# Powered knee-and-ankle leg for gait trials

**Who and why**
- We run prosthetics clinics and build the trial legs that we lend out. Above-knee amputees on passive legs get no push-off and no help on stairs.
- We want a right leg with powered knee and ankle, worn by a thigh socket and guided by thigh-muscle signals.
- Five legs a year, repaired in our own workshop.

**What it must do**
- Carry wearers up to 115 kg.
- Peak drive torque: knee 90 N·m, ankle 100 N·m.
- Total push-off moment of 115 N·m for an 85 kg wearer, at about 10° toes up.
- Each joint reaches 400°/s unloaded.
- Knee from straight to 100° bent; ankle 35° toes down to 20° toes up.
- With power off, both joints still move by hand.
- Sense the weight on the leg.
- Walk 1.5 hours at a mean 66 W.

**Limits**
- Mass 5.1 kg with battery and socket.
- Knee axis at most 550 mm above the floor.
- At most 140 mm wide from the knee down, cables included, to pass under trousers.
- Dry use, indoors and out. Kneeling or hitting a stair edge must not crush the battery.

**Must fit**
- Standard four-sided prosthetic pyramid and its receiver, with 6° of tilt each way.
- Four-hole socket adapter, M6 on a 36 mm square.
- Our 22.2 V chargers, with XT30 connectors.
- Four muscle electrodes, 18 × 27 mm, 3.3 V.

**Cost**
- €12,000 a leg in parts and outside work. No tooling that five legs a year cannot repay.

**Shop and suppliers**
- A prototype workshop with composites, welding, printing, machining and electronics benches. Local firms do casting, moulding, sheet work, gear cutting, heat treatment and coating.

# The design

## What the wearer asks of two small motors

A 115 kg wearer puts 1,130 N on the leg. The drives must give 90 and 100 N·m, but push-off needs 115, so something must add 15 N·m at the ankle.

A 30 × 64 mm brushless motor of 200 W gives 0.125 N·m without end at 9.2 A. At 41 A, for under a second, it gives 0.125 × 41/9.2 = 0.56 N·m. The joints therefore need ratios near 180 and 200.

## Getting a ratio of 200 into a trouser leg

| Option | Sized at the brief's limits | Result |
|---|---|---|
| Screw and 40 mm crank at the knee | Over 100° the lever falls to 40 × cos 50° = 26 mm: 3.5 kN, 61 mm stroke | Force climbs just where a seated wearer stands up |
| Strain-wave reducer on each joint | One stage | Two costly reducers, stiff to turn backward |
| Two chain stages | √200 = 14 each: 113 teeth on an 8-tooth pinion, a 228 mm wheel | Too large |
| Belt, then two chains | Largest wheel about 96 mm across its pitch circle | Chosen |

The belt takes the fast stage, where chain would be noisy. Chains take the slow ones, and they span the distance from joint to motor without idler gears.

| | Knee | Ankle |
|---|---|---|
| Belt, mm | 13 to 73.5 | 13 to 73.5 |
| Fine chain, teeth | 8 to 52 | 8 to 63 |
| Output chain, teeth | 8 to 39 | 8 to 36 |
| Ratio | 179 | 200 |
| Peak at 90% efficiency | 90 N·m | 100 N·m |
| Lasting | 20 N·m | 23 N·m |
| Unloaded, from 15,300 rpm | 512°/s | 458°/s |

## A flat case inside, everything else outside

Motors along the shank would each need a bevel pair. Laid across it, they need none. Each joint's wheels then lie in a flat case, 39 mm thick, on the inner side of the leg. Motors, battery and main board fill the outer side.

Each output turns between a bearing in the case and one in an outrigger bracket. The ankle is the harder case. Its chain pulls 100 / 0.0364 = 2.75 kN, outside the two bearings. The case bearing takes 2,745 × 64.5/47.5 + 1,130 × 21.5/47.5 = 4.2 kN, against a static rating of 5.0. The model has a 6004 there, which leaves too little for a stumble.

Each case is two milled halves. In the right half, ribs 6 mm wide lead the load away from the joint.

## Chains that can be tightened from outside

Each intermediate shaft runs in two eccentric mounts with 1 mm of throw. Turned 45° either way, they shift the shaft 0.7 mm along the chain that it drives. The motor sits in an eccentric cup with 2 mm of throw, which slackens the belt for fitting. A small bridge carries a bearing at the motor pulley's far end, so the belt does not load an overhung shaft.

An 8 mm pin in each output sprocket ends the travel. It squeezes a polyurethane pad by 3 mm, over about 6°, before it meets a seat in the shell.

## The missing push-off

A larger ankle motor would add mass for a moment that lasts a fraction of each step. A steel leaf in the foot does it instead. A roller on the ankle case presses the leaf down from 0° on, and it adds an estimated 28 N·m at 10° toes up.

The foot plate beneath is carbon fibre, 42 × 12 mm at the waist, laid up flat and cured on the workshop's composites bench, then milled. Aluminium would take less handwork, but at the same size it would weigh 0.27 kg instead of 0.16, on a leg that is already too heavy. An outer glass layer keeps the carbon off the aluminium bracket, which it would corrode. The plate's strength has to be tested, at 2.5 times the wearer's weight, and plate and leaf together over repeated steps, for fatigue.

## Weighing the wearer at mid-shank

There is no central tube to put gauges on. The knee and ankle cases are joined by two parallel links, which leave one direction free, and a flat steel ring closes that direction. It gives an estimated 0.08 mm under 1,130 N. A Hall sensor reads a magnet inside it.

## Thigh side

Knee hub, dome and pyramid are one steel piece. The case stands 25 mm from the thigh line. A 38 mm receiver tilted 7° reaches 19 × cos 7° + 45.5 × sin 7° = 24.4 mm at the case's rim, so it clears.

The socket is printed to the limb and held by suction, with slots for a hip belt. A metal plate spreads the knee's moment over its floor.

## Battery, boards and cables

Six cells of 4.5 Ah give 22.2 × 4.5 = 100 Wh, or 1.5 hours at 66 W if run flat. A hard hood shuts them in. A 20 A fuse protects the leg and a 7.5 A fuse the charging lead. Braking power that the pack cannot take goes into a resistor on an aluminium bar, which leads heat to the case.

One main board drives both motors. Magnetic sensors at the axle ends read the angles. Cables run on the outer side, tied to the cover and held under a battery strap. The electrode cable rounds the front of the knee.

## Pieces and how they are made

| Pieces | Material | Process and what it asks |
|---|---|---|
| Case halves, brackets, links, socket plate, pulley bridges | 7075-T6 | Milled, anodised; pocket corners of 3.5 mm in the cases |
| Foot plate | Carbon fibre in epoxy, glass outside | Laid up flat, cured, milled; no mould |
| Eccentrics, motor cups, large pulleys | 7075-T6 | Turned, then bored or milled |
| Axles, pinion shafts, sprockets, knee hub | 42CrMo4 | Turned and milled; output sprockets and pinions hardened |
| Load ring | 42CrMo4 | Milled, hardened to spring temper |
| Motor pulleys | Stainless 303 | Turned |
| Leaf | Spring steel | Laser cut, bent, then hardened and tempered, for 1,070 MPa at the stop |
| Socket, cover, tray, hood, shields, motor cap | PA12 | Powder printed; no tooling |
| Heat bar, magnet holders, eyelet | 6061-T6 | Milled or turned |
| Stop pads | TPU | Milled |
| Foot shell, sole; tread | Foam; rubber | Milled or cut |
| Battery pads; thermal pad and socket seal | Foam; silicone | Cut from sheet |
| Boards | FR4 | Ordered |

Motors, chains, belts, bearings, battery, receiver, valve, cam follower, electrodes and plugs are bought.

## Assembly and service

1. Build each drive in its right case half: axle and bracket, motor, shafts, chains, belt.
2. Close the left half and tension the chains.
3. Join the units with links and ring, then fit the foot with its toes down, where the leaf is slack.
4. Add boards, cover, battery, socket and cables.

The left half lifts off to lay belt and chains open. Retensioning means removing battery and electronics first, because they cover the outer eccentrics.

## Check against the brief

| Target | Verdict |
|---|---|
| 115 kg wearer | To be tested. A margin for a stumble is **missed:** the ankle's case bearing has only 5.0/4.2 = 1.2 in hand, so a stumble may dent it: at peak torque and 2.5 times the weight it bears 3.73 + 2.5 × 0.51 = 5.0 kN, its whole rating. A bearing with a higher static rating must replace it |
| 90 and 100 N·m | **Missed:** reached by calculation, with no margin, but the output chains then pull 90 / 0.0395 = 2.3 kN at the knee and 2.75 kN at the ankle, on a working load of 2.75 / 2.5 = 1.1 kN |
| Push-off 115 N·m | **Missed:** 128 estimated, but 115 takes 115 − 28 = 87 N·m from the drive, and the output chain then pulls 87 / 0.0364 = 2.4 kN, on a working load of 1.1 kN. With a stronger chain the 128 has to be tested. A 115 kg wearer gets less than a natural push-off |
| 400°/s | Met by calculation while the pack holds 19.4 V: the slower joint does 458 at 22.2 V. Below that, on a nearly empty pack, it falls short, so the controller must call for a recharge earlier |
| Knee 0 to 100° | Met: stops at −5° and 120°. The pad is touched from 1°; a fully tilted receiver clears to 113° |
| Ankle 35° down, 20° up | Met: 39° and 24° before the pads, 45° and 30° at the stops |
| Moves with power off | To be tested. A safe loss of power is **missed:** there is no brake, so an unpowered knee will not hold the wearer. A relay that closes when power fails must short the knee motor's windings, so that the knee sinks slowly yet still bends by hand; how slowly under 115 kg has to be tested. With 90 N·m on the knee its contacts carry 90 × 0.9 / 179 / 0.125 × 9.2 = 33 A, and more on a deeply bent knee. The resistance in its circuit has to be worked out too, so that a failure in mid-swing does not jerk the chains. The model that follows lacks this relay, the control software, the stronger chains, the stronger ankle bearing and the larger pack with its hood, and nobody may wear the leg before it has this relay, tested control software, stronger chains, a stronger ankle bearing, a proven hood and a proven foot plate and leaf |
| Weight sensing | To be tested. The ring also feels 9/14 of the fore-and-aft force, which the controller must subtract |
| 1.5 h at 66 W | **Missed:** 100 Wh gives 1.5 hours only from a new pack run flat. With a fifth left in the cells it takes 66 × 1.5 / 0.8 / 22.2 = 5.6 Ah, about 0.15 kg more, and a larger hood, round which the cables have to be led anew |
| 5.1 kg | **Missed:** about 5.7 kg. Metal in the foot costs part of it. The larger pack adds 0.15 kg, and output chains 2.5 times as strong, thus about 2.5 times as heavy as today's 0.17 kg, add about 0.25 kg before fine chains, wheels and cases: can the clinics use a leg of at least 6.1 kg? |
| Knee axis 550 mm | Met: 493 mm |
| Width 140 mm | To be worked out with the stronger chains: about 125 mm over eccentric screws and cables now, so the cases may grow by 15 mm at most |
| Pyramid, 6° tilt; M6 on 36 mm; charger; electrodes | Met: 7° of tilt, and the given interfaces. How well the muscle signals guide the leg has to be tested; the control software isn't in the model yet |
| Battery knocks | To be tested: the hood is sized for steady loads, not drops. Strike the larger hood's roof and its front corner below the knee on a stair edge, over dummy cells, and thicken whichever lets them be dented |
| Dry use | To be tested: vents and joints have no sealing grade |
| Own-workshop repair | To be tested. At peak torque the ankle's output chain runs at 2.5 times its catalogue working load, about 40% of breaking load, so output chains are inspected and changed as wearing parts. One that snaps still drops the wearer, and so does a fine chain: each must be of a size whose working load covers its pull, 2.75 kN at the ankle's output. With the overall ratios kept, wheels, case width and the ankle's case bearing then have to be worked out anew |
| €12,000, no heavy tooling | Not costed: quotes for parts and outside work, stronger chains and larger pack included, have to be added up before release. Printing, milling from stock, standard chain and shared drive parts serve it |

design.py (build123d, millimetres) builds the pieces and their assembly, and ends with product, the parts list, where each made piece names the folder of its shop programs. Its other words: bodies: what moves as one, the first standing still; joins: how the copies of a body hold; joints: a tree, each at 0 in the pose drawn; stops: copies that meet at the end of a range; couples: gears, screws, belts and cables; followers: pushed along until they touch; order: each copy with the way it comes from, and how far; show: about six seconds of the product at work; stands: false if it is held, hung or bolted down; mounted: what a wall, door or bench holds; bends: pressed aside as the other moves; limbs: a latch, tab or flap that bends as part of its piece; carries: the load of its use; yearly: how many are made in a year; spec: the ratings, loads, sizes and flows of such a product; drives: what moves each axis; harnesses: wires and cables with their ends, holds and runs, cut to length. Part 1 of 4:

FILE: design.py
"""Powered knee and ankle prosthesis, right leg: two belt-and-chain drive units joined by a load cell."""
import functools
import math
from types import SimpleNamespace

from build123d import *


# Shank pieces are drawn with x forward, y up the shank from the ankle axis, and z outward from the load line.

# ---- Axes and pose
ANKLE_HEIGHT = 122.7
KNEE_AT = (40, 418)
SHANK_LEAN, FOOT_DROP, THIGH_LEAN = 49, 20, 20
KNEE_BENT, KNEE_LIMITS = 75, (-5, 120)
TOES_UP, ANKLE_LIMITS = SHANK_LEAN - FOOT_DROP, (-45, 30)

# ---- Fits and threads
PRESS, HEX_PRESS, SLIP, BOND, LEAD = 0.02, 0.03, 0.04, 0.1, 0.4
PITCH = {2: 0.4, 2.5: 0.45, 3: 0.5, 4: 0.7, 6: 1.0, 8: 1.25}
CLEAR = {2: 2.2, 2.5: 2.9, 3: 3.4, 4: 4.5, 6: 6.6}
CORNER = 3.5  # inside radius of milled pockets

# ---- Levels across the leg
HUB_HALF, KNEE_HUB_HALF, THIGH_LINE = 17, 11, 7  # the foot is set 7 inside the line of the thigh
FACE, DECK, RIB_TOP, SPLIT, LEFT_DECK, BACK = -18, -28, -34.5, -37.5, -51, -57
FINE_LANE, OUTPUT_LANE, BELT_LANE = -32, -43, -45.5
WALL, FLOOR, SHELL_ROUND, RIB, STEP = 1.8, 1.5, 4, 1.5, 0.25
STRUT = 5  # the ribs that take the wearer's weight and the output chain's pull off each joint's boss
SHELL_SCREW_SEAT, BRACKET_SCREW_SEAT = -41.5, -23
SHELL_SCREW_WELL, BRACKET_SCREW_WELL, SCREW_BOSS = 6, 7.5, 4.2
DOWEL, DOWEL_LENGTH, DOWEL_VENT = 3, 10, 2

# ---- Bearings: bore, outside, width
# At peak torque and full weight they bear 0.7, 1.5, 4.2 and 1.6 kN, of static ratings 0.9, 2.0, 5.0 and 2.2
SHAFT_BEARING, PINION_BEARING, JOINT_BEARING, BRACKET_BEARING = (8, 19, 6), (10, 26, 8), (20, 42, 12), (15, 28, 7)
PULLEY_BEARING = (8, 14, 4)  # takes 0.1 kN of the belt's pull, of a dynamic rating of 0.8
JOINT_SEAT, JOINT_LIP, JOINT_BOSS = -32, 38, 23

# ---- Chains (ANSI 25-2 and size 15 bush chain) and belt (V-ribbed, ISO 9982 section PH, whose least pulley is 13)
OUTPUT_CHAIN = SimpleNamespace(pitch=6.35, bush=3.3, inner=3.18, plate=0.75, height=5.8, pin=2.3, width=14, tooth=2.7, rows=(-3.2, 3.2))
FINE_CHAIN = SimpleNamespace(pitch=4.7625, bush=2.48, inner=2.38, plate=0.6, height=4.3, pin=1.6, width=6, tooth=2.1, rows=(0,))
PINION_TEETH, SEAT_PLAY = 8, 0.06
SMALL_PULLEY, LARGE_PULLEY, PULLEY_WIDTH, BELT_LENGTH = 13, 73.5, 9.2, 290
GROOVES, GROOVE_PITCH, GROOVE_TOP, GROOVE_ROOT, GROOVE_DEPTH, BELT_BACK = 5, 1.6, 1.35, 0.55, 1.1, 1
PULLEY_WINDOWS, PULLEY_SPOKE = (9, 34), 2
SMALL_BORE, SMALL_HUB_END, SET_SCREW_AT = 5.03, -35.5, -38.8
SHAFT_HEX, SHAFT_HEX_ROUND, SHAFT_COLLAR, END_PLAY = 9, 10, 12, 0.25
MIDDLE_HEX, MIDDLE_HEX_ROUND, MIDDLE_COLLAR = 12, 13.6, 15  # 22 N m press on the edges of the flats with 240 MPa, of a yield of 750
OUTPUT_NECK, OUTPUT_SHOULDER, OUTPUT_SHOULDER_END, NECK_ROUND = 8.5, 12.5, -49.8, 0.5
FINE_NECK, FINE_SHOULDER, FINE_SHOULDER_END = 6.2, 9.5, -28.8
MIDDLE_HUB, MIDDLE_HUB_END, COLLAR_END = 18, -28.5, -35.5
MIDDLE_HOLES, MIDDLE_HOLE, MIDDLE_WEB, RIM, TOOTH_LEAD = 14.5, 5.5, 20, 5.5, (1.2, 0.3)
OUTPUT_HUB, SPOKE, SPOKES = 25, 4, 6
AXLE_HEX, AXLE_HEX_ROUND, AXLE_COLLAR, AXLE_END, AXLE_BORE, AXLE_BORE_END, AXLE_THREAD = 17, 19, 24, -47, 12, -25, 12
AXLE_WASHER = (6.4, 25, 1.5)
STOP_RADIUS, STOP_PIN, STOP_PIN_LENGTH, STOP_PIN_END, STOP_BOSS = 28, 8, 26, -55, 7.5
STOP_RIB, STOP_CRADLE = 8, 2
STOP_PAD, PAD_RADIUS, PAD_CORNER, PAD_RIB, STOP_SQUEEZE = (12, 11, 6), 27, 2.5, 5, 3

# ---- Eccentrics and motors
THROW, MOTOR_THROW = 1, 2
SPIGOT_LENGTH, FLANGE, ECCENTRIC_SWING, SPANNER_HOLE, RING_RELIEF = 6, 2, 45, 3, 0.5
ECCENTRIC = SimpleNamespace(bearing=SHAFT_BEARING, spigot=25, flange=40, thick=FLANGE, screws=16, relief=16)
LARGE_ECCENTRIC = SimpleNamespace(bearing=PINION_BEARING, spigot=31, flange=46, thick=3.5, screws=19, relief=22)
RIGHT_ECCENTRICS, LEFT_ECCENTRICS = (ECCENTRIC, ECCENTRIC), (LARGE_ECCENTRIC, ECCENTRIC)  # of the chain shaft, of the belt shaft
MOTOR, MOTOR_LENGTH, MOTOR_FRONT = 30, 64, -33
MOTOR_PILOT, MOTOR_CIRCLE, MOTOR_SHAFT, MOTOR_SHAFT_LENGTH, MOTOR_FLAT = 16, 22, 5, 18, 2
OUTLET_RADIUS, OUTLET_ANGLE, OUTLET, OUTLET_HEIGHT, MOTOR_BOSS = 11, -32, 7, 8, (11, 1)
MOTOR_THREAD, CAP_WALL, CAP_SKIRT = 4.5, 1.2, 4
HOUSING, HOUSING_FLANGE, HOUSING_FLOOR, HOUSING_TOP, HOUSING_SCREWS, HOUSING_PROUD = 37, 41, 3, 2, 23.1, 0.1
CLAMP_WASHER = (3.2, 9, 0.8)
HOUSING_SPANNER, HOUSING_SPANNER_AT = (2.5, 5), (15.7, 25)  # size and depth; radius and angle from the thick side
HORN_SCREWS, HORN, HORN_END, HORN_THREAD = [(-5.5, -13.5), (5.5, -13.5)], 3.5, -50.4, 8.5
BRIDGE, BRIDGE_EYE, BRIDGE_EAR, BRIDGE_LIP, BRIDGE_SEAT = 4.8, 9, 4.5, 12.5, 3
LEFT_RING, LEFT_EAR = 2.5, 3.2
SHIELD_TOP, SHIELD_WALL, SHIELD_RADIUS, SHIELD_LEGS, SHIELD_SEAT = -36.5, 1.2, 38.5, (28, 112), -38.5
SKIRT_RADIUS, SKIRT_ANGLE = 39.4, 70
KEEPER, KEEPER_TOP, KEEPER_ANGLE = (9.3, 12.3), -29, 110

# ---- Load cell
LINK_PINS, LINK_REACH = [(-39, 187), (64, 231)], (-14, 9)
LUG, PIN, PIN_LENGTH, BUSH, BUSH_LENGTH, LINK_PLAY = 8, 5, 36, 8, 10, 0.05
BUSH_BORE, BUSH_FLANGE = 5.03, (11, 1)  # the bore once pressed in; the flange lies inside the fork
LINK_EYE, LINK_WIDTH, FORK_RADIUS = 5.5, 18, 9.4
SPRING_WIDTH = LINK_WIDTH + 2 * BUSH_FLANGE[1]
FORK = SPRING_WIDTH + 2 * LINK_PLAY
SPRING_AT, SPRING_SPAN = (-17, 201), 32
SPRING_RING, SPRING_WALL, SPRING_EYE, SPRING_ROOT = (27, 12), 1.3, 4.5, 2.9
LOAD_BOARD, LOAD_BOARD_AT, LOAD_SCREWS = (28, 40), (-13, 202), [(-23.5, 185), (-8, 185)]
LOAD_MAGNET, HALL_SENSOR, HALL_POST, HALL_LEAD, HALL_PITCH, HALL_HOLE = (4, 2), (4, 1.5, 3), (4.5, 20), 0.45, 1.27, 0.75
LOAD_SPACER = (2.2, 4, 2)

# ---- Bearing brackets and angle sensors
BRACKET_PLATE, BRACKET_NOSE, BRACKET_LIP = 8, 19.5, 24
BRACKET_COVE, BRACKET_TOE, BRACKET_FLANGE, TOOLING_HOLE = 9.525, 2, 8, (2.5, 4)
KNEE_BRACKET_TOES = [((39, 35), 5), ((-19.5, 35), 5)]
KNEE_BRACKET_BORES, KNEE_BRACKET_BORE = [(x, 25.6) for x in (-2.8, 4.8, 36.3, 43.9)], 6.5  # they lighten the wall along its middle plane
ANKLE_BRACKET_FOOT = [((20, 25.6), -5), ((9, 27), 5.5), ((-9, 27), 5.5), ((-20, 25.6), -5)]
SHELL_THREAD, FIXING_THREAD, BRACKET_THREAD, SENSOR_THREAD = 10, 6.5, 9, 5
SENSOR_RISE, SENSOR_POST, SENSOR_BOARD, SMALL_BOARD = 1.5, 4.6, (30, 32.5), 1
SENSOR_SCREWS = [(x, y) for x in (-12, 12) for y in (-11.5, 15)]
MAGNET, HOLDER_HEAD, HOLDER_STEM = (6, 2.5), (14, 2), 5

# ---- Electronics
COVER_X, COVER_Y, COVER_CORNER, COVER_ROUND = (-44, 44), (21.5, 180), 6, 3
COVER_TOP, COVER_WALL, COVER_SEAT = 16, 1.8, 6.5
COVER_SCREWS, COVER_BOSS = [(-41, 104), (43, 110), (20, 173), (22, 27)], 9
VENT, VENT_FIRST, VENT_PITCH, VENTS = (28, 2.6), 49, 6.6, 18
WINDOWS = [(28, 149, 21, 28), (28, 102, 21, 28), (-28, 147, 14, 38), (-22, 35, 32, 13)]
LIGHTS = {"green": ((17, 41), 6), "red": ((0, 115), 4), "yellow": ((5, 49), 3)}
BRACKET_NOTCH, LEAD_NOTCH = 35, (-12, 12, 8)
EYELET_AT, EYELET, EYELET_STEM = (-24, 61), (11, 13, 16.5, 2), 4
EMG_PLUG, EMG_PLUG_LEVELS, EMG_OUTLET, EMG_BOOT = 9.5, (12, 28), 24, (6, 10)
EMG_SOCKET, EMG_NOSE, EMG_PIN, EMG_PIN_CIRCLE = 8, (6.4, 6), 0.6, 4.4  # M8 snap-in connector, IEC 61076-2-104
TIE_SLOT, TIE_BRIDGE, TIE_WALL = (3.4, 1.6), 3, 1
TIES = {"Battery": ((-22.5, 172), 90), "Knee motor": ((-14, 166.5), -79), "Ankle motor": ((-6, 171), -76),  # place and heading
        "Knee angle": ((-31, 174), -86), "EMG": ((-26, 105), 98)}
BOARD_X, BOARD_Y, BOARD_LEVEL, BOARD, BOARD_HOLE = (-39, 39), (25, 173), 0, 1.6, 3.2
BOARD_POSTS, BAR_SCREWS, BAR_FIXINGS = [(-33, 169), (-30, 47), (34, 47)], [(9, 162), (9, 89)], [(9, 104), (9, 116)]
BAR_WIDTH, BAR_SLOT, BAR_SLOT_AT, BAR_SEAT, HEAT_PAD, BOARD_SPACER = 16, (32, 8), (9, 139), -13.5, 0.5, 6
BAR_SKIN, BAR_THREAD = 4, 8
BATTERY_SOCKET, KNEE_SENSOR_SOCKET, ANKLE_SENSOR_SOCKET, KNEE_BRIDGE, ANKLE_BRIDGE = (-28, 139), (-28, 157), (-14.5, 35), 103.5, 146
PHASE_X, POWER_SOCKET, PLUG_NOSE, PLUG_HEIGHT, PLUG_OUTLET = 24.5, 10, 8, 14, 21
MOTOR_PLUG, BATTERY_PLUG, CHARGE_PLUG, CHARGE_PLUG_AT = (19, 8), (15.5, 8.2), (10.2, 5.2), ((105, 387), 31.5, 10)  # AMASS MR60, XT60 and XT30
MOTOR_PINS, MOTOR_PIN, BATTERY_PINS, BATTERY_PIN, PIN_PLAY, PLUG_GRIP = (-6, 0, 6), 3.5, (-3.6, 3.6), 4.2, 0.3, 0.06
CARD_AT, CARD_SLOT = 69, (15, 6, 2)
SWITCH_AT, SWITCH, ROCKER, ROCKER_TILT = (-30.5, 35), (13, 9, 12), (11, 7, 5), 10
SWITCH_PINS, SWITCH_PIN = (-4.7, 0, 4.7), 1.3
RESISTOR_SCREW, RESISTOR, RESISTOR_TAB, RESISTOR_LEVEL = (-19.5, 162), (21, 16, 5), 5.5, -7.5  # TO-247
RESISTOR_LEGS, RESISTOR_LEG = [(RESISTOR_SCREW[0] + 18, RESISTOR_SCREW[1] + y) for y in (5.1, -5.1)], 1.3
CLIP, CLIP_STEM = (4, 6, 3), 2.6
BATTERY_AT, BATTERY_ANGLE, CELLS, CELL = (36, 305), 58, 6, (132, 8.5, 40)
CELL_ROUND, GUARD, GUARD_AT = 3, (9, 32, 34), (66, -9)
FUSE_HOLDER, FUSE_HOLDER_AT, FUSE_HOLDER_ANGLE, CHARGE_NOSE = (46, 15, 11), (76, 4), -7, 3
TRAY_FLOOR, TRAY_LIP, TRAY_PLAY, TRAY_EAR = 3.5, 9, 0.2, 2.5
TRAY_POCKETS, TRAY_POCKET_WIDTH, TRAY_POCKET_PITCH = [(-52, 26), (-4.5, 9), (47.5, 35)], 15, 17  # x and length
HOOD_GAP, HOOD_WALL, HOOD_ROOF, HOOD_RIB, HOOD_ROOT, HOOD_NOSE, HOOD_VENTS = 1.5, 1.8, 3, 11, 0.5, 8, 3
BATTERY_PAD, ROOF_PADS = (120, 22, 2), (-12, 12)
TRAY_SCREWS = [(-48, -32), (-6, -32), (40, 32), (-5, 32)]
STRAP_WIDTH, STRAP, LOWER_STRAP_AT, UPPER_STRAP_AT = 25, 1.4, -24, 15
STRAP_TAB, CABLE_STRAP = (-14, 36, 63), [((38, 26.5), 1.9), ((14, 32.1), 2.1), ((-13, 34.1), 4.1), ((-44, 24.5), 3)]

# ---- Knee output and socket (standard prosthetic pyramid; four-hole adapter, M6 on a 36 square)
KNEE_HUB, KNEE_HUB_TOP, DOME, DOME_RADIUS = 12.5, 16, 34, 25  # the dome is centred on the knee's axis
PYRAMID_FLOOR, PYRAMID_TIP, PYRAMID_TOP, PYRAMID_ROUND, PYRAMID_ROOT, PYRAMID_SLOPE = 23.2, 37, 17, 19.4, 3, 10
RECEIVER, RECEIVER_SKIRT, RECEIVER_FLANGE, GRIP_HEIGHT, ADAPTER_SQUARE = 38, 19.5, (47, 6.5), 31.5, 36
RECEIVER_FLUTE, RECEIVER_FLUTE_AT, RECEIVER_BORE = 12, 22.5, 27.5
KEY_HOLE, KEY_HOLE_RADII = 8, (28, 22.5)  # right shell, left shell; they line up with the inner alignment screw when the wearer sits
SOCKET_BASE, SOCKET_FLOOR, SOCKET_WALLS = 50, 63, (6, 4.5, 3, 3, 3, 3)
SOCKET_PLATE, SOCKET_PLATE_HOLE, SOCKET_BOSS, SOCKET_SEAL = (60, 20, 3.5), 34, 11, 2  # width, corner and thickness
VALVE_AT, VALVE_BOSS, VALVE_STEM, VALVE_HEAD = (-4, 57, 98), (24, 8), (14, 6), (20, 5)  # on the inner side
BELT_SLOT, BELT_SLOTS = (32, 4), [(-6, 218), (-6, 232)]  # on the outer side
# height, centre, width, corner radius
SOCKET_ROWS = [(SOCKET_BASE, 0, 54, 10), (SOCKET_FLOOR, 0, 76.5, 28), (82, -3, 98, 45), (115, -5, 114, 56), (160, -6, 122, 60), (205, -6, 132, 65), (255, -6, 146, 72)]
BRIM, BRIM_SLOPE = 235, 12
ELECTRODE, ELECTRODE_ROW, ELECTRODE_ANGLES = (18, 27, 9.5), 4, (30, -30, -90, -150)

# ---- Foot: x forward, y inward, z up from the ankle axis
GROUND, TREAD, SOLE, PLATE_TOP = -73, 2, 9, -50
HEEL, HEEL_RADIUS, FOOT_HALF, TOE_BREAK, TOE_BEND, TOE_RISE, TOE_LENGTH, TOE_RADIUS = -92, 36, 43, 110, 150, 13, 65, 30
TOE_TIP, WELT, FOOT_ROUND, OPENING = 207, 1.5, 5, (-33, 124, 60)
FOOT_TOP = [(215, -35, 0), (122, -42, 8), (114, -49, 6), (-29, -48, 6), (-37, -41, 8), (-100, -40, 0)]  # x, z, corner radius
PLATE_X, PLATE_HALF, PLATE_WAIST, PLATE_FLARE = (-78, 164), 27, 21, (80, 30)
PLATE_POCKETS, PLATE_FLOOR = [(-50, 44, 29, 14), (3, 19, 22, 7)], 2  # x, length, width and corner
FOOT_SCREWS, TREAD_HOLE = [(-14, -10), (-14, 10), (21, -6)], 11
FOOT_BRACKET = [((0, 0), 15), ((-8, -9), 10), ((-52, -14), -34), ((-26, -45), 5), ((33, -45), 5), ((59, -12), -35), ((13, -13), 10)]
FOOT_BRACKET_SIDE, FOOT_BRACKET_DISH, FOOT_BRACKET_COVE = 25, 45, 6.35
FOOT_BRACKET_HEEL, ROLLER_ROOM = [*FOOT_BRACKET[:4], ((-12, -45), 5), ((0, -22.5), -7)], -5.3  # what stands beside roller and leaf
FOOT_POCKET, FOOT_POCKET_AT, FOOT_POCKET_DEPTH, FOOT_THREAD = (21, 16, 5.5), (3.5, -6), 36, 15
LEAF, LEAF_BEND, LEAF_ENGAGES = 4.76, 20, 0
LEAF_PLAN = [(142, -15), (142, 15), (113, 25), (44, 25), (31, 17.5), (6, 17.5), (6, 6), (40, 6), (107, -25), (113, -25)]
LEAF_ROOM, LEAF_ROOM_TOP = (105, 146, 46), -44.8
LEAF_SCREWS, LEAF_SCREW_SEAT, LEAF_SCREW_WELL = [(134, -8), (134, 8)], -55.3, 11
LOBE_THROW, LOBE_RADIUS, FOLLOWER_ARM, FOLLOWER_ANGLE, FOLLOWER_BOSS = 16.1, 30, 38, -45, 6
ROLLER, FOLLOWER_PLATE, FOLLOWER_STUD = (10.1, 16, 11), (12.5, 0.6), (6, 8, 16)  # cam follower KR 16; its stud is plain for 8 of 16


# ======== Plane geometry
def polar(radius, angle, about=(0, 0)):
    return about[0] + radius * math.cos(math.radians(angle)), about[1] + radius * math.sin(math.radians(angle))


def heading(a, b):
    return math.degrees(math.atan2(b[1] - a[1], b[0] - a[0]))


def turned(point, angle, about=(0, 0)):
    """A point of a frame that stands at about, turned by angle."""
    return polar(point[1], angle + 90, polar(point[0], angle, about))


def meet(a, from_a, b, from_b):
    """The point at the given distances from a and b, left of the line between them."""
    span = math.dist(a, b)
    return polar(from_a, heading(a, b) + math.degrees(math.acos((from_a**2 + span**2 - from_b**2) / (2 * from_a * span))), a)


def band(wheels, grow=0.0):
    """The face inside a band laid anticlockwise round (centre, radius) wheels; a negative radius presses from outside."""
    wheels = [(c, r + grow) for c, r in wheels]
    pairs = list(zip(wheels, wheels[1:] + wheels[:1]))
    normals = [heading(a, b) - math.degrees(math.acos((ra - rb) / math.dist(a, b))) for (a, ra), (b, rb) in pairs]
    edges = []
    for k, ((a, ra), (b, rb)) in enumerate(pairs):
        on, off = normals[k - 1], normals[k]
        wrap = (off - on) % 360 if ra > 0 else -((on - off) % 360)
        edges.append(Edge.make_three_point_arc(polar(ra, on, a), polar(ra, on + wrap / 2, a), polar(ra, off, a)))
        edges.append(Edge.make_line(polar(ra, off, a), polar(rb, off, b)))
    return Face(Wire(edges))


def pitch_radius(chain, teeth):
    return chain.pitch / 2 / math.sin(math.pi / teeth)


def tip_radius(chain, teeth):
    return round(chain.pitch * (0.6 + 1 / math.tan(math.pi / teeth)), 1) / 2


def centres(length, large, small, large_round, small_round):
    """Shaft distance at which a loop of this length lies taut on wheels of these radii and circumferences."""
    span = length / 3
    for _ in range(40):
        slant = math.asin((large - small) / span)
        span += (length - 2 * span * math.cos(slant) - (large_round + small_round) / 2 - (large_round - small_round) * slant / math.pi) / 2
    return span


def stage(chain, teeth, links):
    large, small = pitch_radius(chain, teeth), pitch_radius(chain, PINION_TEETH)
    span = centres(links * chain.pitch, large, small, teeth * chain.pitch, PINION_TEETH * chain.pitch)
    return SimpleNamespace(chain=chain, teeth=teeth, links=links, large=large, small=small, span=span)


def lay_chain(s, wheel, pinion, phase):
    """The pins of a stage whose wheel has a seat at phase, and the angle at which its pinion then has one."""
    way, open_by = heading(wheel, pinion), math.degrees(math.acos((s.large - s.small) / s.span))
    on_wheel, on_pinion = s.teeth * (1 - open_by / 180), PINION_TEETH * open_by / 180
    free = (s.links - on_wheel - on_pinion) / 2
    pins, first = [], (phase - way - open_by) * s.teeth / 360 % 1
    for k in range(s.links):
        t = first + k
        if t < on_wheel:
            pins.append(polar(s.large, way + open_by + t * 360 / s.teeth, wheel))
        elif (t := t - on_wheel) < free:
            pins.append(turned((s.large, t * s.chain.pitch), way - open_by, wheel))
        elif (t := t - free) < on_pinion:
            seat_angle = way - open_by + t * 360 / PINION_TEETH
            pins.append(polar(s.small, seat_angle, pinion))
        else:
            pins.append(turned((s.small, (t - on_pinion) * s.chain.pitch), way + open_by, pinion))
    return pins, seat_angle


BELT_SPAN = centres(BELT_LENGTH, LARGE_PULLEY / 2, SMALL_PULLEY / 2, math.pi * LARGE_PULLEY, math.pi * SMALL_PULLEY)


def drive_unit(**sizes):
    """A drive unit's sizes, with the places of its shafts, eccentrics and stops worked out."""
    u = SimpleNamespace(**sizes)
    u.chain_shaft = polar(u.output.span, u.toward, u.joint)
    u.belt_shaft = meet(u.chain_shaft, u.middle.span, u.motor, BELT_SPAN)
    u.output_pins, u.chain_phase = lay_chain(u.output, u.joint, u.chain_shaft, u.phase)
    u.middle_pins, u.belt_phase = lay_chain(u.middle, u.chain_shaft, u.belt_shaft, u.chain_phase)
    across = [(u.chain_shaft, u.toward + 90), (u.belt_shaft, heading(u.chain_shaft, u.belt_shaft) - 90)]
    u.eccentrics = [(polar(-THROW, angle, shaft), angle) for shaft, angle in across]
    u.right_screws, u.left_screws = ([polar(side * kind.screws, angle + 90, at) for (at, angle), kind in zip(u.eccentrics, kinds) for side in (1, -1)]
                                     for kinds in (RIGHT_ECCENTRICS, LEFT_ECCENTRICS))
    u.housing_angle = heading(u.belt_shaft, u.motor) + 90
    u.housing = polar(-MOTOR_THROW, u.housing_angle, u.motor)
    u.housing_screws = [polar(side * HOUSING_SCREWS, u.clamp_angle, u.housing) for side in (1, -1)]
    u.shield_angle = heading(u.belt_shaft, u.chain_shaft)
    u.shield_screws = [polar(SHIELD_LEGS[0], u.shield_angle + side * SHIELD_LEGS[1], u.belt_shaft) for side in (1, -1)]
    u.stop_angle = u.stop_middle - sum(u.swing) / 2
    u.stops = [(u.stop_angle + end, side) for end, side in zip(u.swing, (-1, 1))]
    u.bracket_holes = [turned(p, u.bracket_angle, u.joint) for p in u.bracket_screws]
    u.bracket_pins = [turned(p, u.bracket_angle, u.joint) for p in u.bracket_dowels]
    u.outside = u.inside + BRACKET_PLATE
    u.sensor_level, u.axle_tip = u.outside + SENSOR_RISE, u.inside + BRACKET_BEARING[2]
    return u


KNEE = drive_unit(
    name="Knee", hub="Knee hub", joint=KNEE_AT, toward=-80, motor=(-35, 240), clamp_angle=70, outlet_turn=240,
    output=stage(OUTPUT_CHAIN, 39, 50), middle=stage(FINE_CHAIN, 52, 62),
    phase=SHANK_LEAN + THIGH_LEAN, swing=[a - KNEE_BENT for a in KNEE_LIMITS], stop_middle=110,
    hub_ends=(THIGH_LINE - KNEE_HUB_HALF, THIGH_LINE + KNEE_HUB_HALF), inside=30,
    link_pins=[(x + LINK_REACH[0], y + LINK_REACH[1]) for x, y in LINK_PINS], spring_pin=polar(SPRING_SPAN / 2, 90, SPRING_AT),
    screws=[(-55, 214), (0, 231), (55, 253), (86, 385), (11.5, 374), (-29, 295)], dowels=[(-47, 210), (67, 292)],
    bracket_angle=207, bracket_posts=[((44, 25.5), 5), ((-24.5, 25.5), 5)], bracket_room=21,
    bracket_screws=[(29, 25.5), (12, 25.5), (-10, 25.5), (-24, 25.5)], bracket_dowels=[(20.5, 25.5), (-17, 25.5)],
    fixings=[turned(p, BATTERY_ANGLE, BATTERY_AT) for p in TRAY_SCREWS], braced=turned(TRAY_SCREWS[3], BATTERY_ANGLE, BATTERY_AT))
ANKLE = drive_unit(
    name="Ankle", hub="Foot bracket", joint=(0, 0), toward=85, motor=(34, 199), clamp_angle=30, outlet_turn=240,
    output=stage(OUTPUT_CHAIN, 36, 48), middle=stage(FINE_CHAIN, 63, 68),
    phase=TOES_UP, swing=[a - TOES_UP for a in ANKLE_LIMITS], stop_middle=265,
    hub_ends=(-HUB_HALF, HUB_HALF), inside=18,
    link_pins=LINK_PINS, spring_pin=polar(SPRING_SPAN / 2, -90, SPRING_AT),
    screws=[(38.2, 30.5), (48, 167), (59, 217), (11.5, 203.5), (-38, 172), (-42.5, 113), (-33, 34)], dowels=[(47, 159), (-31, 176)],
    bracket_angle=0, bracket_posts=[((23.5, 14), 6.5), ((-23.5, 14), 6.5)], bracket_room=17,
    bracket_screws=[(23.5, 14), (9, 27), (-9, 27), (-23.5, 14)], bracket_dowels=[(13.5, 21), (-13.5, 21)],
    fixings=COVER_SCREWS + BOARD_POSTS + BAR_FIXINGS + [RESISTOR_SCREW], braced=BOARD_POSTS[2])
UNITS = (KNEE, ANKLE)
KEY_HOLES = [polar(radius, KNEE.phase + 90, KNEE_AT) for radius in KEY_HOLE_RADII]
FOLLOWER_AT = polar(FOLLOWER_ARM, FOLLOWER_ANGLE)

# ---- Shell outlines
KNEE_END, KNEE_BELLY, ANKLE_END, ANKLE_BELLY = 45.5, 45, 43, 53.5
KNEE.outline = [
    (KNEE.link_pins[0], LUG), ((-37, 206), -5), ((-4, 219), 8), ((10, 224), -5), (KNEE.link_pins[1], LUG), ((120, 250), -60),
    (KNEE.chain_shaft, KNEE_BELLY), (KNEE_AT, KNEE_END), ((-38, 367), -45), ((-4, 299), 27), (KNEE.motor, 26)]
ANKLE.outline = [
    ((0, 0), ANKLE_END), (polar(LOBE_THROW, FOLLOWER_ANGLE), LOBE_RADIUS), ((0, 0), ANKLE_END), ((62, 27), -20), (ANKLE.chain_shaft, ANKLE_BELLY),
    ((202, 140), -150), (LINK_PINS[1], LUG), ((50, 229), -5), (ANKLE.motor, 25.5), ((-6, 196), -5), ((-30, 197), -5), (LINK_PINS[0], LUG),
    (ANKLE.belt_shaft, 44), (ANKLE.chain_shaft, ANKLE_BELLY), ((-58, 31), -20)]

# ---- Struts from the knee bracket's outer screws and from the ankle joint to the two nearest shell screws, and webs from bosses to the wall
KNEE.struts = [(KNEE.bracket_holes[0], KNEE.screws[4]), (KNEE.bracket_holes[-1], KNEE.screws[3])]
ANKLE.struts = [(ANKLE.joint, ANKLE.screws[0]), (ANKLE.joint, ANKLE.screws[-1])]
KNEE.webs, ANKLE.webs = [], [(COVER_SCREWS[1], polar(ANKLE_BELLY, 0, COVER_SCREWS[1]))]


# ======== Features, each added to the part in hand
def level(z):
    return Plane.XY.offset(z)


def prism(sketch, z0, z1, mode=Mode.ADD):
    extrude(Pos(0, 0, z0) * sketch, amount=z1 - z0, dir=(0, 0, 1), mode=mode)


def discs(points, diameter):
    with BuildSketch() as circles:
        with Locations(*points):
            Circle(diameter / 2)
    return circles.sketch


def oblong(at, width, height, radius=0, angle=0):
    with BuildSketch() as shape:
        with Locations(Location(at, angle)):
            RectangleRounded(width, height, radius) if radius else Rectangle(width, height)
    return shape.sketch


def hexagon(across_flats):
    with BuildSketch() as shape:
        RegularPolygon(across_flats / 2, 6, major_radius=False)
    return shape.sketch


def lathe(profile, at=((0, 0),), mode=Mode.ADD):
    """Revolves (radius, z) points about upright axes."""
    with BuildPart() as round_body:
        with BuildSketch(Plane.XZ):
            Polygon(*profile, align=None)
        revolve(axis=Axis.Z)
    with Locations(*at):
        add(round_body.part, mode=mode)


def holes(points, diameter, z0, z1):
    prism(discs(points, diameter), z0, z1, Mode.SUBTRACT)


def seats(points, diameter, mouth, floor):
    """Bores with a lead-in chamfer."""
    r, lead = diameter / 2, math.copysign(LEAD, floor - mouth)
    lathe([(0, mouth), (r + LEAD, mouth), (r, mouth + lead), (r, floor), (0, floor)], points, Mode.SUBTRACT)


def tapped(points, size, mouth, depth):
    """Blind threads, drilled two pitches deeper."""
    holes(points, size, mouth, mouth + depth)
    holes(points, size - PITCH[size], mouth, mouth + depth + math.copysign(2 * PITCH[size], depth))


def tapped_across(plane, points, size, depth):
    """Blind threads from a side face, along its plane's normal."""
    extrude(plane * discs(points, size), amount=depth, mode=Mode.SUBTRACT)
    extrude(plane * discs(points, size - PITCH[size]), amount=depth + 2 * PITCH[size], mode=Mode.SUBTRACT)


def reamed(points, diameter, mouth, depth):
    """Blind dowel holes, drilled 1 deeper."""
    holes(points, diameter, mouth, mouth + depth)
    holes(points, round(diameter) - 0.2, mouth, mouth + depth + math.copysign(1, depth))


def pockets(inside, bosses, ribs=(), step=0.0):
    """What a cutter of the corner radius clears between (centre, radius) bosses and (from, to, width) ribs, its centre staying on inside."""
    with BuildSketch() as reach:
        add(inside)
        for centre, radius in bosses:
            add(discs([centre], 2 * (radius + step + CORNER)), mode=Mode.SUBTRACT)
        for a, b, width in ribs:
            add(band([(a, width / 2), (b, width / 2)], step + CORNER), mode=Mode.SUBTRACT)
    rims = [face.outer_wire().offset_2d(CORNER) for face in reach.faces() if face.area > 15]
    return Sketch([Face(Wire([plain(edge) for edge in rim.edges()])) for rim in rims])


def plain(edge):
    return Edge.make_line(edge @ 0, edge @ 1) if edge.geom_type == GeomType.LINE else Edge.make_three_point_arc(edge @ 0, edge @ 0.5, edge @ 1)


def windows(inner, outer, start=0.0, bosses=(), spoke=SPOKE):
    """The openings between a wheel's spokes."""
    spokes = [((0, 0), polar(outer, start + k * 360 / SPOKES), spoke) for k in range(SPOKES)]
    return pockets(discs([(0, 0)], 2 * (outer - CORNER)), [((0, 0), inner), *bosses], spokes)


def tooth_gap(chain, teeth):
    """The upper half of the gap on the x axis: its root, where seat and flank meet, the flank's end, and the flank's centre and radius."""
    seat, pitch = chain.bush / 2 + SEAT_PLAY, pitch_radius(chain, teeth)
    neighbour, flank = polar(pitch, 360 / teeth), chain.pitch - seat
    end = meet(neighbour, flank, (0, 0), tip_radius(chain, teeth) + 0.2)
    return (pitch - seat, 0), polar(seat, 90 + 180 / teeth, (pitch, 0)), end, neighbour, flank


def tooth_gaps(chain, teeth):
    root, joint, end, _, flank = tooth_gap(chain, teeth)
    with BuildSketch() as gap:
        with BuildLine():
            ThreePointArc((joint[0], -joint[1]), root, joint)
            mirror(RadiusArc(joint, end, -flank), about=Plane.XZ)
            Polyline(end, (end[0] + 1.5, 0), (end[0], -end[1]))
        make_face()
    with BuildSketch() as gaps:
        with PolarLocations(0, teeth):
            add(gap.sketch)
    return gaps.sketch


def chamfered(radius, z0, z1, lead=LEAD):
    """The profile of a plain round with both ends broken."""
    return [(0, z0), (radius - lead, z0), (radius, z0 + lead), (radius, z1 - lead), (radius - lead, z1), (0, z1)]


AXIS = [(0, 0)]


# ======== Shells
def shell_blank(u, outside):
    """A solid half with its rounded rim, and the forks for the load cell's links and spring."""
    with BuildPart() as blank:
        prism(band(u.outline), SPLIT, outside)
        fillet(blank.edges().filter_by_position(Axis.Z, outside - 0.1, outside + 0.1), SHELL_ROUND)
        prism(forks(u), SPLIT, SPLIT + math.copysign(FORK / 2, outside - SPLIT), Mode.SUBTRACT)
        holes(u.link_pins, BUSH, outside, SPLIT)
    return blank.part


def room(u, bosses=(), ribs=(), step=0.0):
    """The inside of a shell; each deeper level stands a step in from the wall, to clear the cutter's shank."""
    pillars = [(at, SCREW_BOSS) for at in u.screws + u.dowels] + [(at, FORK_RADIUS + RIB) for at in u.link_pins] + [(u.spring_pin, SPRING_EYE + 1 + RIB)]
    return pockets(band(u.outline, -WALL - step - CORNER), [*pillars, *bosses], ribs, step)


def stop_ribs(u):
    off = STOP_PIN / 2 - STOP_CRADLE + STEP + STOP_RIB / 2
    return [(turned((10, side * off), angle, u.joint), turned((50, side * off), angle, u.joint), STOP_RIB) for angle, side in u.stops]


def stop_cradles(u):
    """Where the stop pin lies at the ends of travel, in a round seat of each rib."""
    return [polar(STOP_RADIUS, angle, u.joint) for angle, _ in u.stops]


PAD_FACE = STOP_PIN / 2 - STOP_SQUEEZE


def stop_pads(u):
    """Place and heading of the bumpers in the left shell; the pin's other end squeezes them over the last 6 degrees."""
    return [(turned((PAD_RADIUS, side * (PAD_FACE + STOP_PAD[1] / 2)), angle, u.joint), angle) for angle, side in u.stops]


def tall_bosses(u):
    return [(u.joint, JOINT_BOSS), *[(FOLLOWER_AT, FOLLOWER_BOSS)] * (u is ANKLE)]


def deck_room(u):
    """The level of the fine chain, where only the tall bosses and the stop ribs stand."""
    return room(u, tall_bosses(u), stop_ribs(u), STEP)


def lightening(u):
    """The pockets between the right shell's bosses and ribs."""
    mounts = [at for at, _ in u.eccentrics]
    bosses = [*tall_bosses(u), (u.housing, HOUSING_FLANGE / 2 + 1.5), *((at, ECCENTRIC.flange / 2 + 2) for at in mounts)]
    bosses += [(at, 3) for at in u.fixings + u.shield_screws + u.housing_screws + u.bracket_pins + LOAD_SCREWS]
    bosses += [(at, 5) for at in u.bracket_holes]
    spine = [*mounts, u.housing]
    ribs = [(a, b, RIB) for a, b in [*zip(spine, spine[1:]), *u.webs]] + [(polar(-60, angle, at), polar(60, angle, at), RIB) for at, angle in u.eccentrics]
    ribs += [(a, b, STRUT) for a, b in [(u.joint, mounts[0]), *u.struts]]
    return room(u, bosses, [*ribs, (u.braced, mounts[0], RIB), *stop_ribs(u)], 2 * STEP)


def forks(u):
    """Room for the load cell's links and ring."""
    return discs(u.link_pins, 2 * FORK_RADIUS) + band([(u.spring_pin, SPRING_EYE + 1), (SPRING_AT, SPRING_EYE + 1)])


def right_shell(u):
    """The half that carries the joint bearing, the motor and the bearing bracket."""
    mounts = [at for at, _ in u.eccentrics]
    with BuildPart() as shell:
        add(shell_blank(u, FACE))
        prism(room(u), SPLIT, RIB_TOP, Mode.SUBTRACT)
        prism(deck_room(u), RIB_TOP, DECK, Mode.SUBTRACT)
        prism(lightening(u), DECK, FACE - FLOOR, Mode.SUBTRACT)
        holes([u.joint], JOINT_LIP, FACE, SPLIT)
        seats([u.joint], JOINT_BEARING[1] - PRESS, FACE, JOINT_SEAT)
        holes(stop_cradles(u), STOP_PIN + SLIP, RIB_TOP, DECK)
        holes(mounts, ECCENTRIC.flange + 1, FACE, DECK + SPIGOT_LENGTH)
        seats(mounts, ECCENTRIC.spigot, DECK + SPIGOT_LENGTH, DECK)
        holes([u.housing], HOUSING_FLANGE + 0.4, FACE, FACE + HOUSING_PROUD - FLANGE)
        seats([u.housing], HOUSING, FACE + HOUSING_PROUD - FLANGE, DECK)
        holes(u.right_screws, 3, DECK + SPIGOT_LENGTH, DECK)
        holes([u.spring_pin], PIN - PRESS, FACE, SPLIT)
        holes(u.screws, 3, SPLIT, SPLIT + SHELL_THREAD)
        holes(u.screws, 3 - PITCH[3], SPLIT, FACE)
        reamed(u.dowels, DOWEL - PRESS, SPLIT, DOWEL_LENGTH / 2)
        holes(u.bracket_holes, CLEAR[4], FACE, DECK)
        holes(u.bracket_holes, BRACKET_SCREW_WELL, DECK, BRACKET_SCREW_SEAT)
        holes(u.bracket_pins, DOWEL + PRESS, FACE, DECK)
        tapped(u.shield_screws, 3, DECK, FIXING_THREAD)
        tapped(u.fixings + u.housing_screws, 3, FACE, -FIXING_THREAD)
        if u is KNEE:
            holes(KEY_HOLES[:1], KEY_HOLE, FACE, DECK)
            holes(u.dowels[:1], DOWEL_VENT, FACE, SPLIT)
        else:
            tapped(LOAD_SCREWS, 2, FACE, -SENSOR_THREAD - 1)
            holes([FOLLOWER_AT], FOLLOWER_STUD[0], FACE, RIB_TOP)
            holes([FOLLOWER_AT], FOLLOWER_STUD[0] + PRESS, FACE, FACE - FOLLOWER_STUD[1])
    return shell.part


def left_pockets(u):
    """The pockets between the left shell's bosses and ribs; a rib backs each bumper."""
    mounts, off = [at for at, _ in u.eccentrics], PAD_FACE + STOP_PAD[1] + STEP + PAD_RIB / 2
    bosses = [(at, kind.spigot / 2 + LEFT_RING) for at, kind in zip(mounts, LEFT_ECCENTRICS)] + [(at, LEFT_EAR) for at in u.left_screws]
    ribs = [(*mounts, RIB), *((polar(-60, angle, at), polar(60, angle, at), RIB) for at, angle in u.eccentrics)]
    ribs += [(turned((PAD_RADIUS - STOP_PAD[0] / 2, side * off), angle, u.joint), turned((50, side * off), angle, u.joint), PAD_RIB) for angle, side in u.stops]
    return room(u, bosses, ribs, STEP)


def left_shell(u):
    """The lid of the case; it slides off its pins and shafts to lay belt and chains open."""
    with BuildPart() as shell:
        add(shell_blank(u, BACK))
        prism(room(u), SPLIT, LEFT_DECK, Mode.SUBTRACT)
        prism(left_pockets(u), LEFT_DECK, BACK + FLOOR, Mode.SUBTRACT)
        for (at, _), kind in zip(u.eccentrics, LEFT_ECCENTRICS):
            seats([at], kind.spigot, BACK, LEFT_DECK)
        holes(u.left_screws, 3, BACK, LEFT_DECK)
        holes([u.spring_pin], PIN + PRESS, BACK, SPLIT)
        holes(u.screws, CLEAR[3], BACK, SPLIT)
        holes(u.screws, SHELL_SCREW_WELL, BACK, SHELL_SCREW_SEAT)
        reamed(u.dowels, DOWEL + PRESS, SPLIT, -DOWEL_LENGTH / 2 - 1)
        if u is KNEE:
            holes(KEY_HOLES[1:], KEY_HOLE, BACK, LEFT_DECK)
    return shell.part


def make_knee_right_shell():
    return right_shell(KNEE)


def make_knee_left_shell():
    return left_shell(KNEE)


def make_ankle_right_shell():
    return right_shell(ANKLE)


def make_ankle_left_shell():
    return left_shell(ANKLE)


# ======== Joints
def bracket_fittings(u):
    """The bearing seat, sensor posts and dowel holes of a bearing bracket."""
    prism(discs(SENSOR_SCREWS, SENSOR_POST), u.outside, u.sensor_level)
    holes(AXIS, BRACKET_LIP, u.inside, u.outside)
    seats(AXIS, BRACKET_BEARING[1] - PRESS, u.inside, u.inside + BRACKET_BEARING[2])
    tapped(SENSOR_SCREWS, 2, u.sensor_level, -SENSOR_THREAD)
    holes([at for at, _ in u.bracket_posts], TOOLING_HOLE[0], u.outside, u.outside - TOOLING_HOLE[1])
    reamed(u.bracket_dowels, DOWEL - PRESS, FACE, DOWEL_LENGTH / 2)


KNEE_BRACKET_BACK = KNEE.bracket_posts[0][0][1] + KNEE.bracket_posts[0][1]
KNEE_BRACKET_WALL = [KNEE.bracket_posts[0], *KNEE_BRACKET_TOES, KNEE.bracket_posts[1], ((0, 0), -KNEE.bracket_room)]
KNEE_BRACKET_PLATE = [*KNEE_BRACKET_WALL[:-1], ((0, 0), BRACKET_NOSE)]
ANKLE_BRACKET_WALL = [*ANKLE.bracket_posts, ((0, 0), -ANKLE.bracket_room)]
ANKLE_BRACKET_BASE = [ANKLE_BRACKET_WALL[0], *ANKLE_BRACKET_FOOT, *ANKLE_BRACKET_WALL[1:]]
ANKLE_BRACKET_PLATE = [*ANKLE.bracket_posts, ((0, 0), BRACKET_NOSE)]


def make_knee_bracket():
    with BuildPart() as bracket:
        prism(band(KNEE_BRACKET_WALL), FACE, KNEE.inside)
        prism(band(KNEE_BRACKET_PLATE), KNEE.inside, KNEE.outside)
        with BuildSketch(Plane.YZ):
            with Locations((KNEE_BRACKET_BACK, FACE + BRACKET_TOE)):
                RectangleRounded(40, 80, BRACKET_COVE, align=Align.MIN)
        extrude(amount=60, both=True, mode=Mode.SUBTRACT)
        bracket_fittings(KNEE)
        tapped(KNEE.bracket_screws, 4, FACE, BRACKET_THREAD)
        holes(KNEE_BRACKET_BORES, KNEE_BRACKET_BORE, FACE, KNEE.inside)
    return bracket.part


def make_ankle_bracket():
    with BuildPart() as bracket:
        prism(band(ANKLE_BRACKET_BASE), FACE, FACE + BRACKET_FLANGE)
        prism(band(ANKLE_BRACKET_WALL), FACE, ANKLE.inside)
        prism(band(ANKLE_BRACKET_PLATE), ANKLE.inside, ANKLE.outside)
        bracket_fittings(ANKLE)
        tapped(ANKLE.bracket_screws[::3], 4, FACE, BRACKET_THREAD)
        holes(ANKLE.bracket_screws[1:3], 4, FACE, FACE + BRACKET_FLANGE)
    return bracket.part


AXLE_SHOULDER = JOINT_SEAT + JOINT_BEARING[2]
AXLE_JOURNAL = BRACKET_BEARING[0] + PRESS / 2  # k6


def axle_profile(u):
    end = u.hub_ends[1]
    return [
        *chamfered(AXLE_HEX_ROUND / 2, AXLE_END, 0, 1.3)[:3], (AXLE_HEX_ROUND / 2, JOINT_SEAT + 0.5), (JOINT_BEARING[0] / 2, JOINT_SEAT + 1.5),
        (JOINT_BEARING[0] / 2, AXLE_SHOULDER), (AXLE_COLLAR / 2, AXLE_SHOULDER), (AXLE_COLLAR / 2, -HUB_HALF), (AXLE_HEX_ROUND / 2, -HUB_HALF),
        (AXLE_HEX_ROUND / 2, end - 1.5), (AXLE_HEX_ROUND / 2 - 1.2, end - 0.3), (AXLE_JOURNAL / 2, end - 0.3),
        *chamfered(AXLE_JOURNAL / 2, 0, u.axle_tip)[3:]]


def axle(u):
    with BuildPart() as shaft:
        lathe(axle_profile(u))
        flats = discs(AXIS, AXLE_COLLAR) - hexagon(AXLE_HEX + HEX_PRESS)
        prism(flats, AXLE_END, JOINT_SEAT + 0.5, Mode.SUBTRACT)
        prism(flats, *u.hub_ends, Mode.SUBTRACT)
        holes(AXIS, AXLE_BORE, u.axle_tip, AXLE_BORE_END)
        tapped(AXIS, 6, AXLE_END, AXLE_THREAD)
    return shaft.part


def make_knee_axle():
    return axle(KNEE)


def make_ankle_axle():
    return axle(ANKLE)


HOLDER_PROFILE = [*chamfered((AXLE_BORE - BOND) / 2, -HOLDER_STEM, 0)[:3], ((AXLE_BORE - BOND) / 2, 0), (HOLDER_HEAD[0] / 2, 0), (HOLDER_HEAD[0] / 2, HOLDER_HEAD[1]), (0, HOLDER_HEAD[1])]


def make_magnet_holder():  # keeps the magnet's field out of the steel axle
    with BuildPart() as holder:
        lathe(HOLDER_PROFILE)
        holes(AXIS, MAGNET[0] + BOND, HOLDER_HEAD[1], HOLDER_HEAD[1] - MAGNET[1])
    return holder.part


def make_stop_pad():  # polyurethane, 95 Shore A: about 1 kN and 1.5 J before the pin reaches its cradle
    with BuildPart() as pad:
        prism(oblong((0, 0), *STOP_PAD[:2], PAD_CORNER), 0, STOP_PAD[2])
    return pad.part


DOME_EDGE, DOME_TOP = ((size / 2, math.sqrt(DOME_RADIUS**2 - size**2 / 4)) for size in (DOME, PYRAMID_ROUND))
KNEE_HUB_PROFILE = [(0, -KNEE_HUB - 1), (DOME / 2, -KNEE_HUB - 1), DOME_EDGE, DOME_TOP, *chamfered(PYRAMID_ROUND / 2, 0, PYRAMID_TIP, 1)[3:]]

def knee_hub_side():
    """The eye round the axle, under the dome."""
    with BuildSketch() as side:
        Circle(KNEE_HUB)
        Rectangle(2 * KNEE_HUB, KNEE_HUB_TOP, align=(Align.CENTER, Align.MIN))
        with Locations((0, KNEE_HUB_TOP)):
            Rectangle(DOME + 2, DOME_RADIUS, align=(Align.CENTER, Align.MIN))
        fillet(side.vertices().filter_by(lambda v: math.dist((abs(v.X), v.Y), (KNEE_HUB, KNEE_HUB_TOP)) < 0.01), CORNER)
    return Plane.XZ * side.sketch


def pyramid_flanks():
    """The cuts that leave two opposite faces of the pyramid, with a radius at their roots."""
    top = PYRAMID_TIP + 2 * PYRAMID_ROOT
    with BuildSketch() as cuts:
        Polygon((pyramid_half(PYRAMID_FLOOR), PYRAMID_FLOOR), (DOME / 2, PYRAMID_FLOOR), (DOME / 2, top), (pyramid_half(top), top), align=None)
        fillet(cuts.vertices(), PYRAMID_ROOT)
        mirror(about=Plane.YZ)
    return cuts.sketch


def pyramid_half(height):
    return PYRAMID_TOP / 2 - (PYRAMID_TIP - height) * math.tan(math.radians(PYRAMID_SLOPE))


def make_knee_hub():
    """Hub, dome and pyramid in one, with the thigh along z; 90 N m bend the 13.2 neck to 235 MPa, of a yield of 750."""
    with BuildPart() as hub:
        with BuildSketch(Plane.XZ):
            with BuildLine():
                Polyline(*KNEE_HUB_PROFILE[3:], *KNEE_HUB_PROFILE[:3])
                RadiusArc(DOME_TOP, DOME_EDGE, DOME_RADIUS)
            make_face()
        revolve(axis=Axis.Z)
        extrude(knee_hub_side(), amount=DOME, both=True, mode=Mode.INTERSECT)
        for side in (1, -1):
            prism(oblong((0, side * (KNEE_HUB_HALF + DOME / 2)), DOME, DOME), -DOME, KNEE_HUB_TOP, Mode.SUBTRACT)
        for plane in (Plane.XZ, Plane.YZ):
            extrude(plane * pyramid_flanks(), amount=DOME, both=True, mode=Mode.SUBTRACT)
        extrude(Plane.XZ * hexagon(AXLE_HEX), amount=DOME, both=True, mode=Mode.SUBTRACT)
    return hub.part


BRACKET_UNDERSIDE = Plane((0, PLATE_TOP, 0), x_dir=(1, 0, 0), z_dir=(0, 1, 0))


def make_foot_bracket():
    with BuildPart() as bracket:
        prism(band(FOOT_BRACKET), ROLLER_ROOM, FOOT_BRACKET_SIDE)
        prism(band(FOOT_BRACKET_HEEL), -HUB_HALF, ROLLER_ROOM)
        with BuildPart(level(HUB_HALF), mode=Mode.SUBTRACT) as dish:
            Cylinder(FOOT_BRACKET_DISH, 20, align=(Align.CENTER, Align.CENTER, Align.MIN))
            fillet(dish.edges().sort_by(Axis.Z)[0], FOOT_BRACKET_COVE)
        prism(hexagon(AXLE_HEX), -HUB_HALF, HUB_HALF, Mode.SUBTRACT)
        extrude(BRACKET_UNDERSIDE * oblong(FOOT_POCKET_AT, *FOOT_POCKET), amount=FOOT_POCKET_DEPTH, mode=Mode.SUBTRACT)
        tapped_across(BRACKET_UNDERSIDE, FOOT_SCREWS, 6, FOOT_THREAD)
    return bracket.part


# ======== Transmission
def tooth_rows(chain, teeth, lane, root):
    """The turned profile of a sprocket's rows, with a lead on each side of the tips."""
    tip, half, (down, thinner) = tip_radius(chain, teeth), chain.tooth / 2, TOOTH_LEAD
    row = [(root, -half), (tip - down, -half), (tip, thinner - half), (tip, half - thinner), (tip - down, half), (root, half)]
    return [(r, lane + offset + z) for offset in chain.rows for r, z in row]


OUTPUT_HALF = OUTPUT_CHAIN.rows[1] + OUTPUT_CHAIN.tooth / 2
JOURNAL, JOURNAL_ENDS = SHAFT_BEARING[0] / 2, (BACK + 0.5, DECK + SHAFT_BEARING[2] - 0.5)
LEFT_JOURNAL = [*chamfered(JOURNAL, *JOURNAL_ENDS)[:3], (JOURNAL, LEFT_DECK + END_PLAY)]
PINION_END = LEFT_DECK - PINION_BEARING[2] + 0.5
PINION_JOURNAL = [*chamfered(PINION_BEARING[0] / 2, PINION_END, 0)[:3], (PINION_BEARING[0] / 2, LEFT_DECK + END_PLAY)]
RIGHT_JOURNAL = [(JOURNAL, DECK), *chamfered(JOURNAL, *JOURNAL_ENDS)[3:]]
MIDDLE_BACK, PULLEY_FRONT = FINE_LANE - FINE_CHAIN.tooth / 2, BELT_LANE + PULLEY_WIDTH / 2
CHAIN_SHAFT_PROFILE = [
    *PINION_JOURNAL, (OUTPUT_SHOULDER / 2, LEFT_DECK + END_PLAY), (OUTPUT_SHOULDER / 2, OUTPUT_SHOULDER_END), (OUTPUT_NECK / 2, OUTPUT_SHOULDER_END),
    *tooth_rows(OUTPUT_CHAIN, PINION_TEETH, OUTPUT_LANE, OUTPUT_NECK / 2),
    (OUTPUT_NECK / 2, COLLAR_END), (MIDDLE_COLLAR / 2, COLLAR_END), (MIDDLE_COLLAR / 2, MIDDLE_BACK), (MIDDLE_HEX_ROUND / 2, MIDDLE_BACK),
    (MIDDLE_HEX_ROUND / 2, MIDDLE_HUB_END), (SHAFT_HEX_ROUND / 2, DECK), *RIGHT_JOURNAL]
BELT_SHAFT_PROFILE = [
    *LEFT_JOURNAL, (SHAFT_HEX_ROUND / 2, LEFT_DECK + END_PLAY), (SHAFT_HEX_ROUND / 2, PULLEY_FRONT), (SHAFT_COLLAR / 2, PULLEY_FRONT),
    (SHAFT_COLLAR / 2, COLLAR_END), (FINE_NECK / 2, COLLAR_END), *tooth_rows(FINE_CHAIN, PINION_TEETH, FINE_LANE, FINE_NECK / 2),
    (FINE_NECK / 2, FINE_SHOULDER_END), (FINE_SHOULDER / 2, FINE_SHOULDER_END), (FINE_SHOULDER / 2, DECK), *RIGHT_JOURNAL]


def pinion_shaft(profile, neck, chain, lane, flats, hex_from, hex_to):
    with BuildPart() as shaft:
        lathe(profile)
        fillet(shaft.edges().filter_by(GeomType.CIRCLE).filter_by(lambda edge: math.isclose(edge.radius, neck / 2)), NECK_ROUND)
        reach = chain.rows[-1] + chain.tooth / 2 + 0.5
        prism(tooth_gaps(chain, PINION_TEETH), lane - reach, lane + reach, Mode.SUBTRACT)
        prism(discs(AXIS, MIDDLE_COLLAR) - hexagon(flats), hex_from, hex_to, Mode.SUBTRACT)
    return shaft.part


def make_chain_shaft():
    return pinion_shaft(CHAIN_SHAFT_PROFILE, OUTPUT_NECK, OUTPUT_CHAIN, OUTPUT_LANE, MIDDLE_HEX + HEX_PRESS, MIDDLE_BACK, DECK)


def make_belt_shaft():
    return pinion_shaft(BELT_SHAFT_PROFILE, FINE_NECK, FINE_CHAIN, FINE_LANE, SHAFT_HEX - SLIP, LEFT_DECK, PULLEY_FRONT)


def output_profile(u):
    rows = tooth_rows(OUTPUT_CHAIN, u.output.teeth, OUTPUT_LANE, round(u.output.large - OUTPUT_CHAIN.height / 2 - 0.4, 1))
    return [(0, rows[0][1]), *rows[1:-1], (OUTPUT_HUB / 2, rows[-1][1]), *chamfered(OUTPUT_HUB / 2, 0, JOINT_SEAT)[3:]]


def output_windows(u):
    """One spoke has a boss for the stop pin."""
    spoke = u.stop_angle - u.phase
    return windows(OUTPUT_HUB / 2 + 1, round(u.output.large) - RIM, spoke, [(polar(STOP_RADIUS, spoke), STOP_BOSS)])


def middle_windows(u):
    return windows(MIDDLE_WEB, round(u.middle.large) - RIM)


def output_sprocket(u):
    with BuildPart() as sprocket:
        lathe(output_profile(u))
        prism(tooth_gaps(OUTPUT_CHAIN, u.output.teeth), BACK, FACE, Mode.SUBTRACT)
        prism(output_windows(u), BACK, FACE, Mode.SUBTRACT)
        holes([polar(STOP_RADIUS, u.stop_angle - u.phase)], STOP_PIN - PRESS, BACK, FACE)
        prism(hexagon(AXLE_HEX), BACK, FACE, Mode.SUBTRACT)
    return sprocket.part


def middle_profile(u):
    rows = tooth_rows(FINE_CHAIN, u.middle.teeth, FINE_LANE, MIDDLE_HUB / 2)
    return [(0, MIDDLE_BACK), *rows[1:], *chamfered(MIDDLE_HUB / 2, 0, MIDDLE_HUB_END)[3:]]


MIDDLE_FIXTURE = [polar(MIDDLE_HOLES, 120 * k) for k in range(3)]


def middle_sprocket(u):
    with BuildPart() as sprocket:
        lathe(middle_profile(u))
        prism(tooth_gaps(FINE_CHAIN, u.middle.teeth), BACK, FACE, Mode.SUBTRACT)
        prism(middle_windows(u), BACK, FACE, Mode.SUBTRACT)
        holes(MIDDLE_FIXTURE, MIDDLE_HOLE, BACK, FACE)
        prism(hexagon(MIDDLE_HEX), BACK, FACE, Mode.SUBTRACT)
    return sprocket.part


def make_knee_output_sprocket():
    return output_sprocket(KNEE)


def make_ankle_output_sprocket():
    return output_sprocket(ANKLE)


def make_knee_middle_sprocket():
    return middle_sprocket(KNEE)


def make_ankle_middle_sprocket():
    return middle_sprocket(ANKLE)


def pulley_rim(diameter, depth=GROOVE_DEPTH):
    """A row of 40 degree grooves."""
    r, root = diameter / 2, GROOVE_TOP - (GROOVE_TOP - GROOVE_ROOT) * depth / GROOVE_DEPTH
    groove = [(r, -GROOVE_TOP / 2), (r - depth, -root / 2), (r - depth, root / 2), (r, GROOVE_TOP / 2)]
    return [(radius, BELT_LANE + (k - (GROOVES - 1) / 2) * GROOVE_PITCH + z) for k in range(GROOVES) for radius, z in groove]


PULLEY_BACK = PULLEY_FRONT - PULLEY_WIDTH
LARGE_PULLEY_PROFILE = [*chamfered(LARGE_PULLEY / 2, PULLEY_BACK, 0)[:3], *pulley_rim(LARGE_PULLEY), *chamfered(LARGE_PULLEY / 2, 0, PULLEY_FRONT)[3:]]
SMALL_PULLEY_PROFILE = [
    *chamfered(PULLEY_BEARING[0] / 2, HORN_END - PULLEY_BEARING[2], 0)[:3], (PULLEY_BEARING[0] / 2, PULLEY_BACK),
    *chamfered(SMALL_PULLEY / 2, PULLEY_BACK, 0)[1:3], *pulley_rim(SMALL_PULLEY), (SMALL_PULLEY / 2, SMALL_HUB_END), (0, SMALL_HUB_END)]


def make_large_pulley():
    with BuildPart() as pulley:
        lathe(LARGE_PULLEY_PROFILE)
        prism(windows(*PULLEY_WINDOWS, spoke=PULLEY_SPOKE), BACK, FACE, Mode.SUBTRACT)
        prism(hexagon(SHAFT_HEX), BACK, FACE, Mode.SUBTRACT)
    return pulley.part


def make_small_pulley():
    with BuildPart() as pulley:
        lathe(SMALL_PULLEY_PROFILE)
        holes(AXIS, SMALL_BORE, BACK, FACE)
        extrude(Plane.YZ * discs([(0, SET_SCREW_AT)], 3), amount=SMALL_PULLEY, mode=Mode.SUBTRACT)
    return pulley.part


def eccentric_profile(kind):
    spigot = (kind.spigot - SLIP) / 2
    return [*chamfered(spigot, -SPIGOT_LENGTH, 0)[:3], (spigot, 0), (kind.flange / 2, 0), *chamfered(kind.flange / 2, 0, kind.thick)[3:]]


def spanner_holes(kind):
    return [(-kind.screws, 0), (kind.screws, 0)]
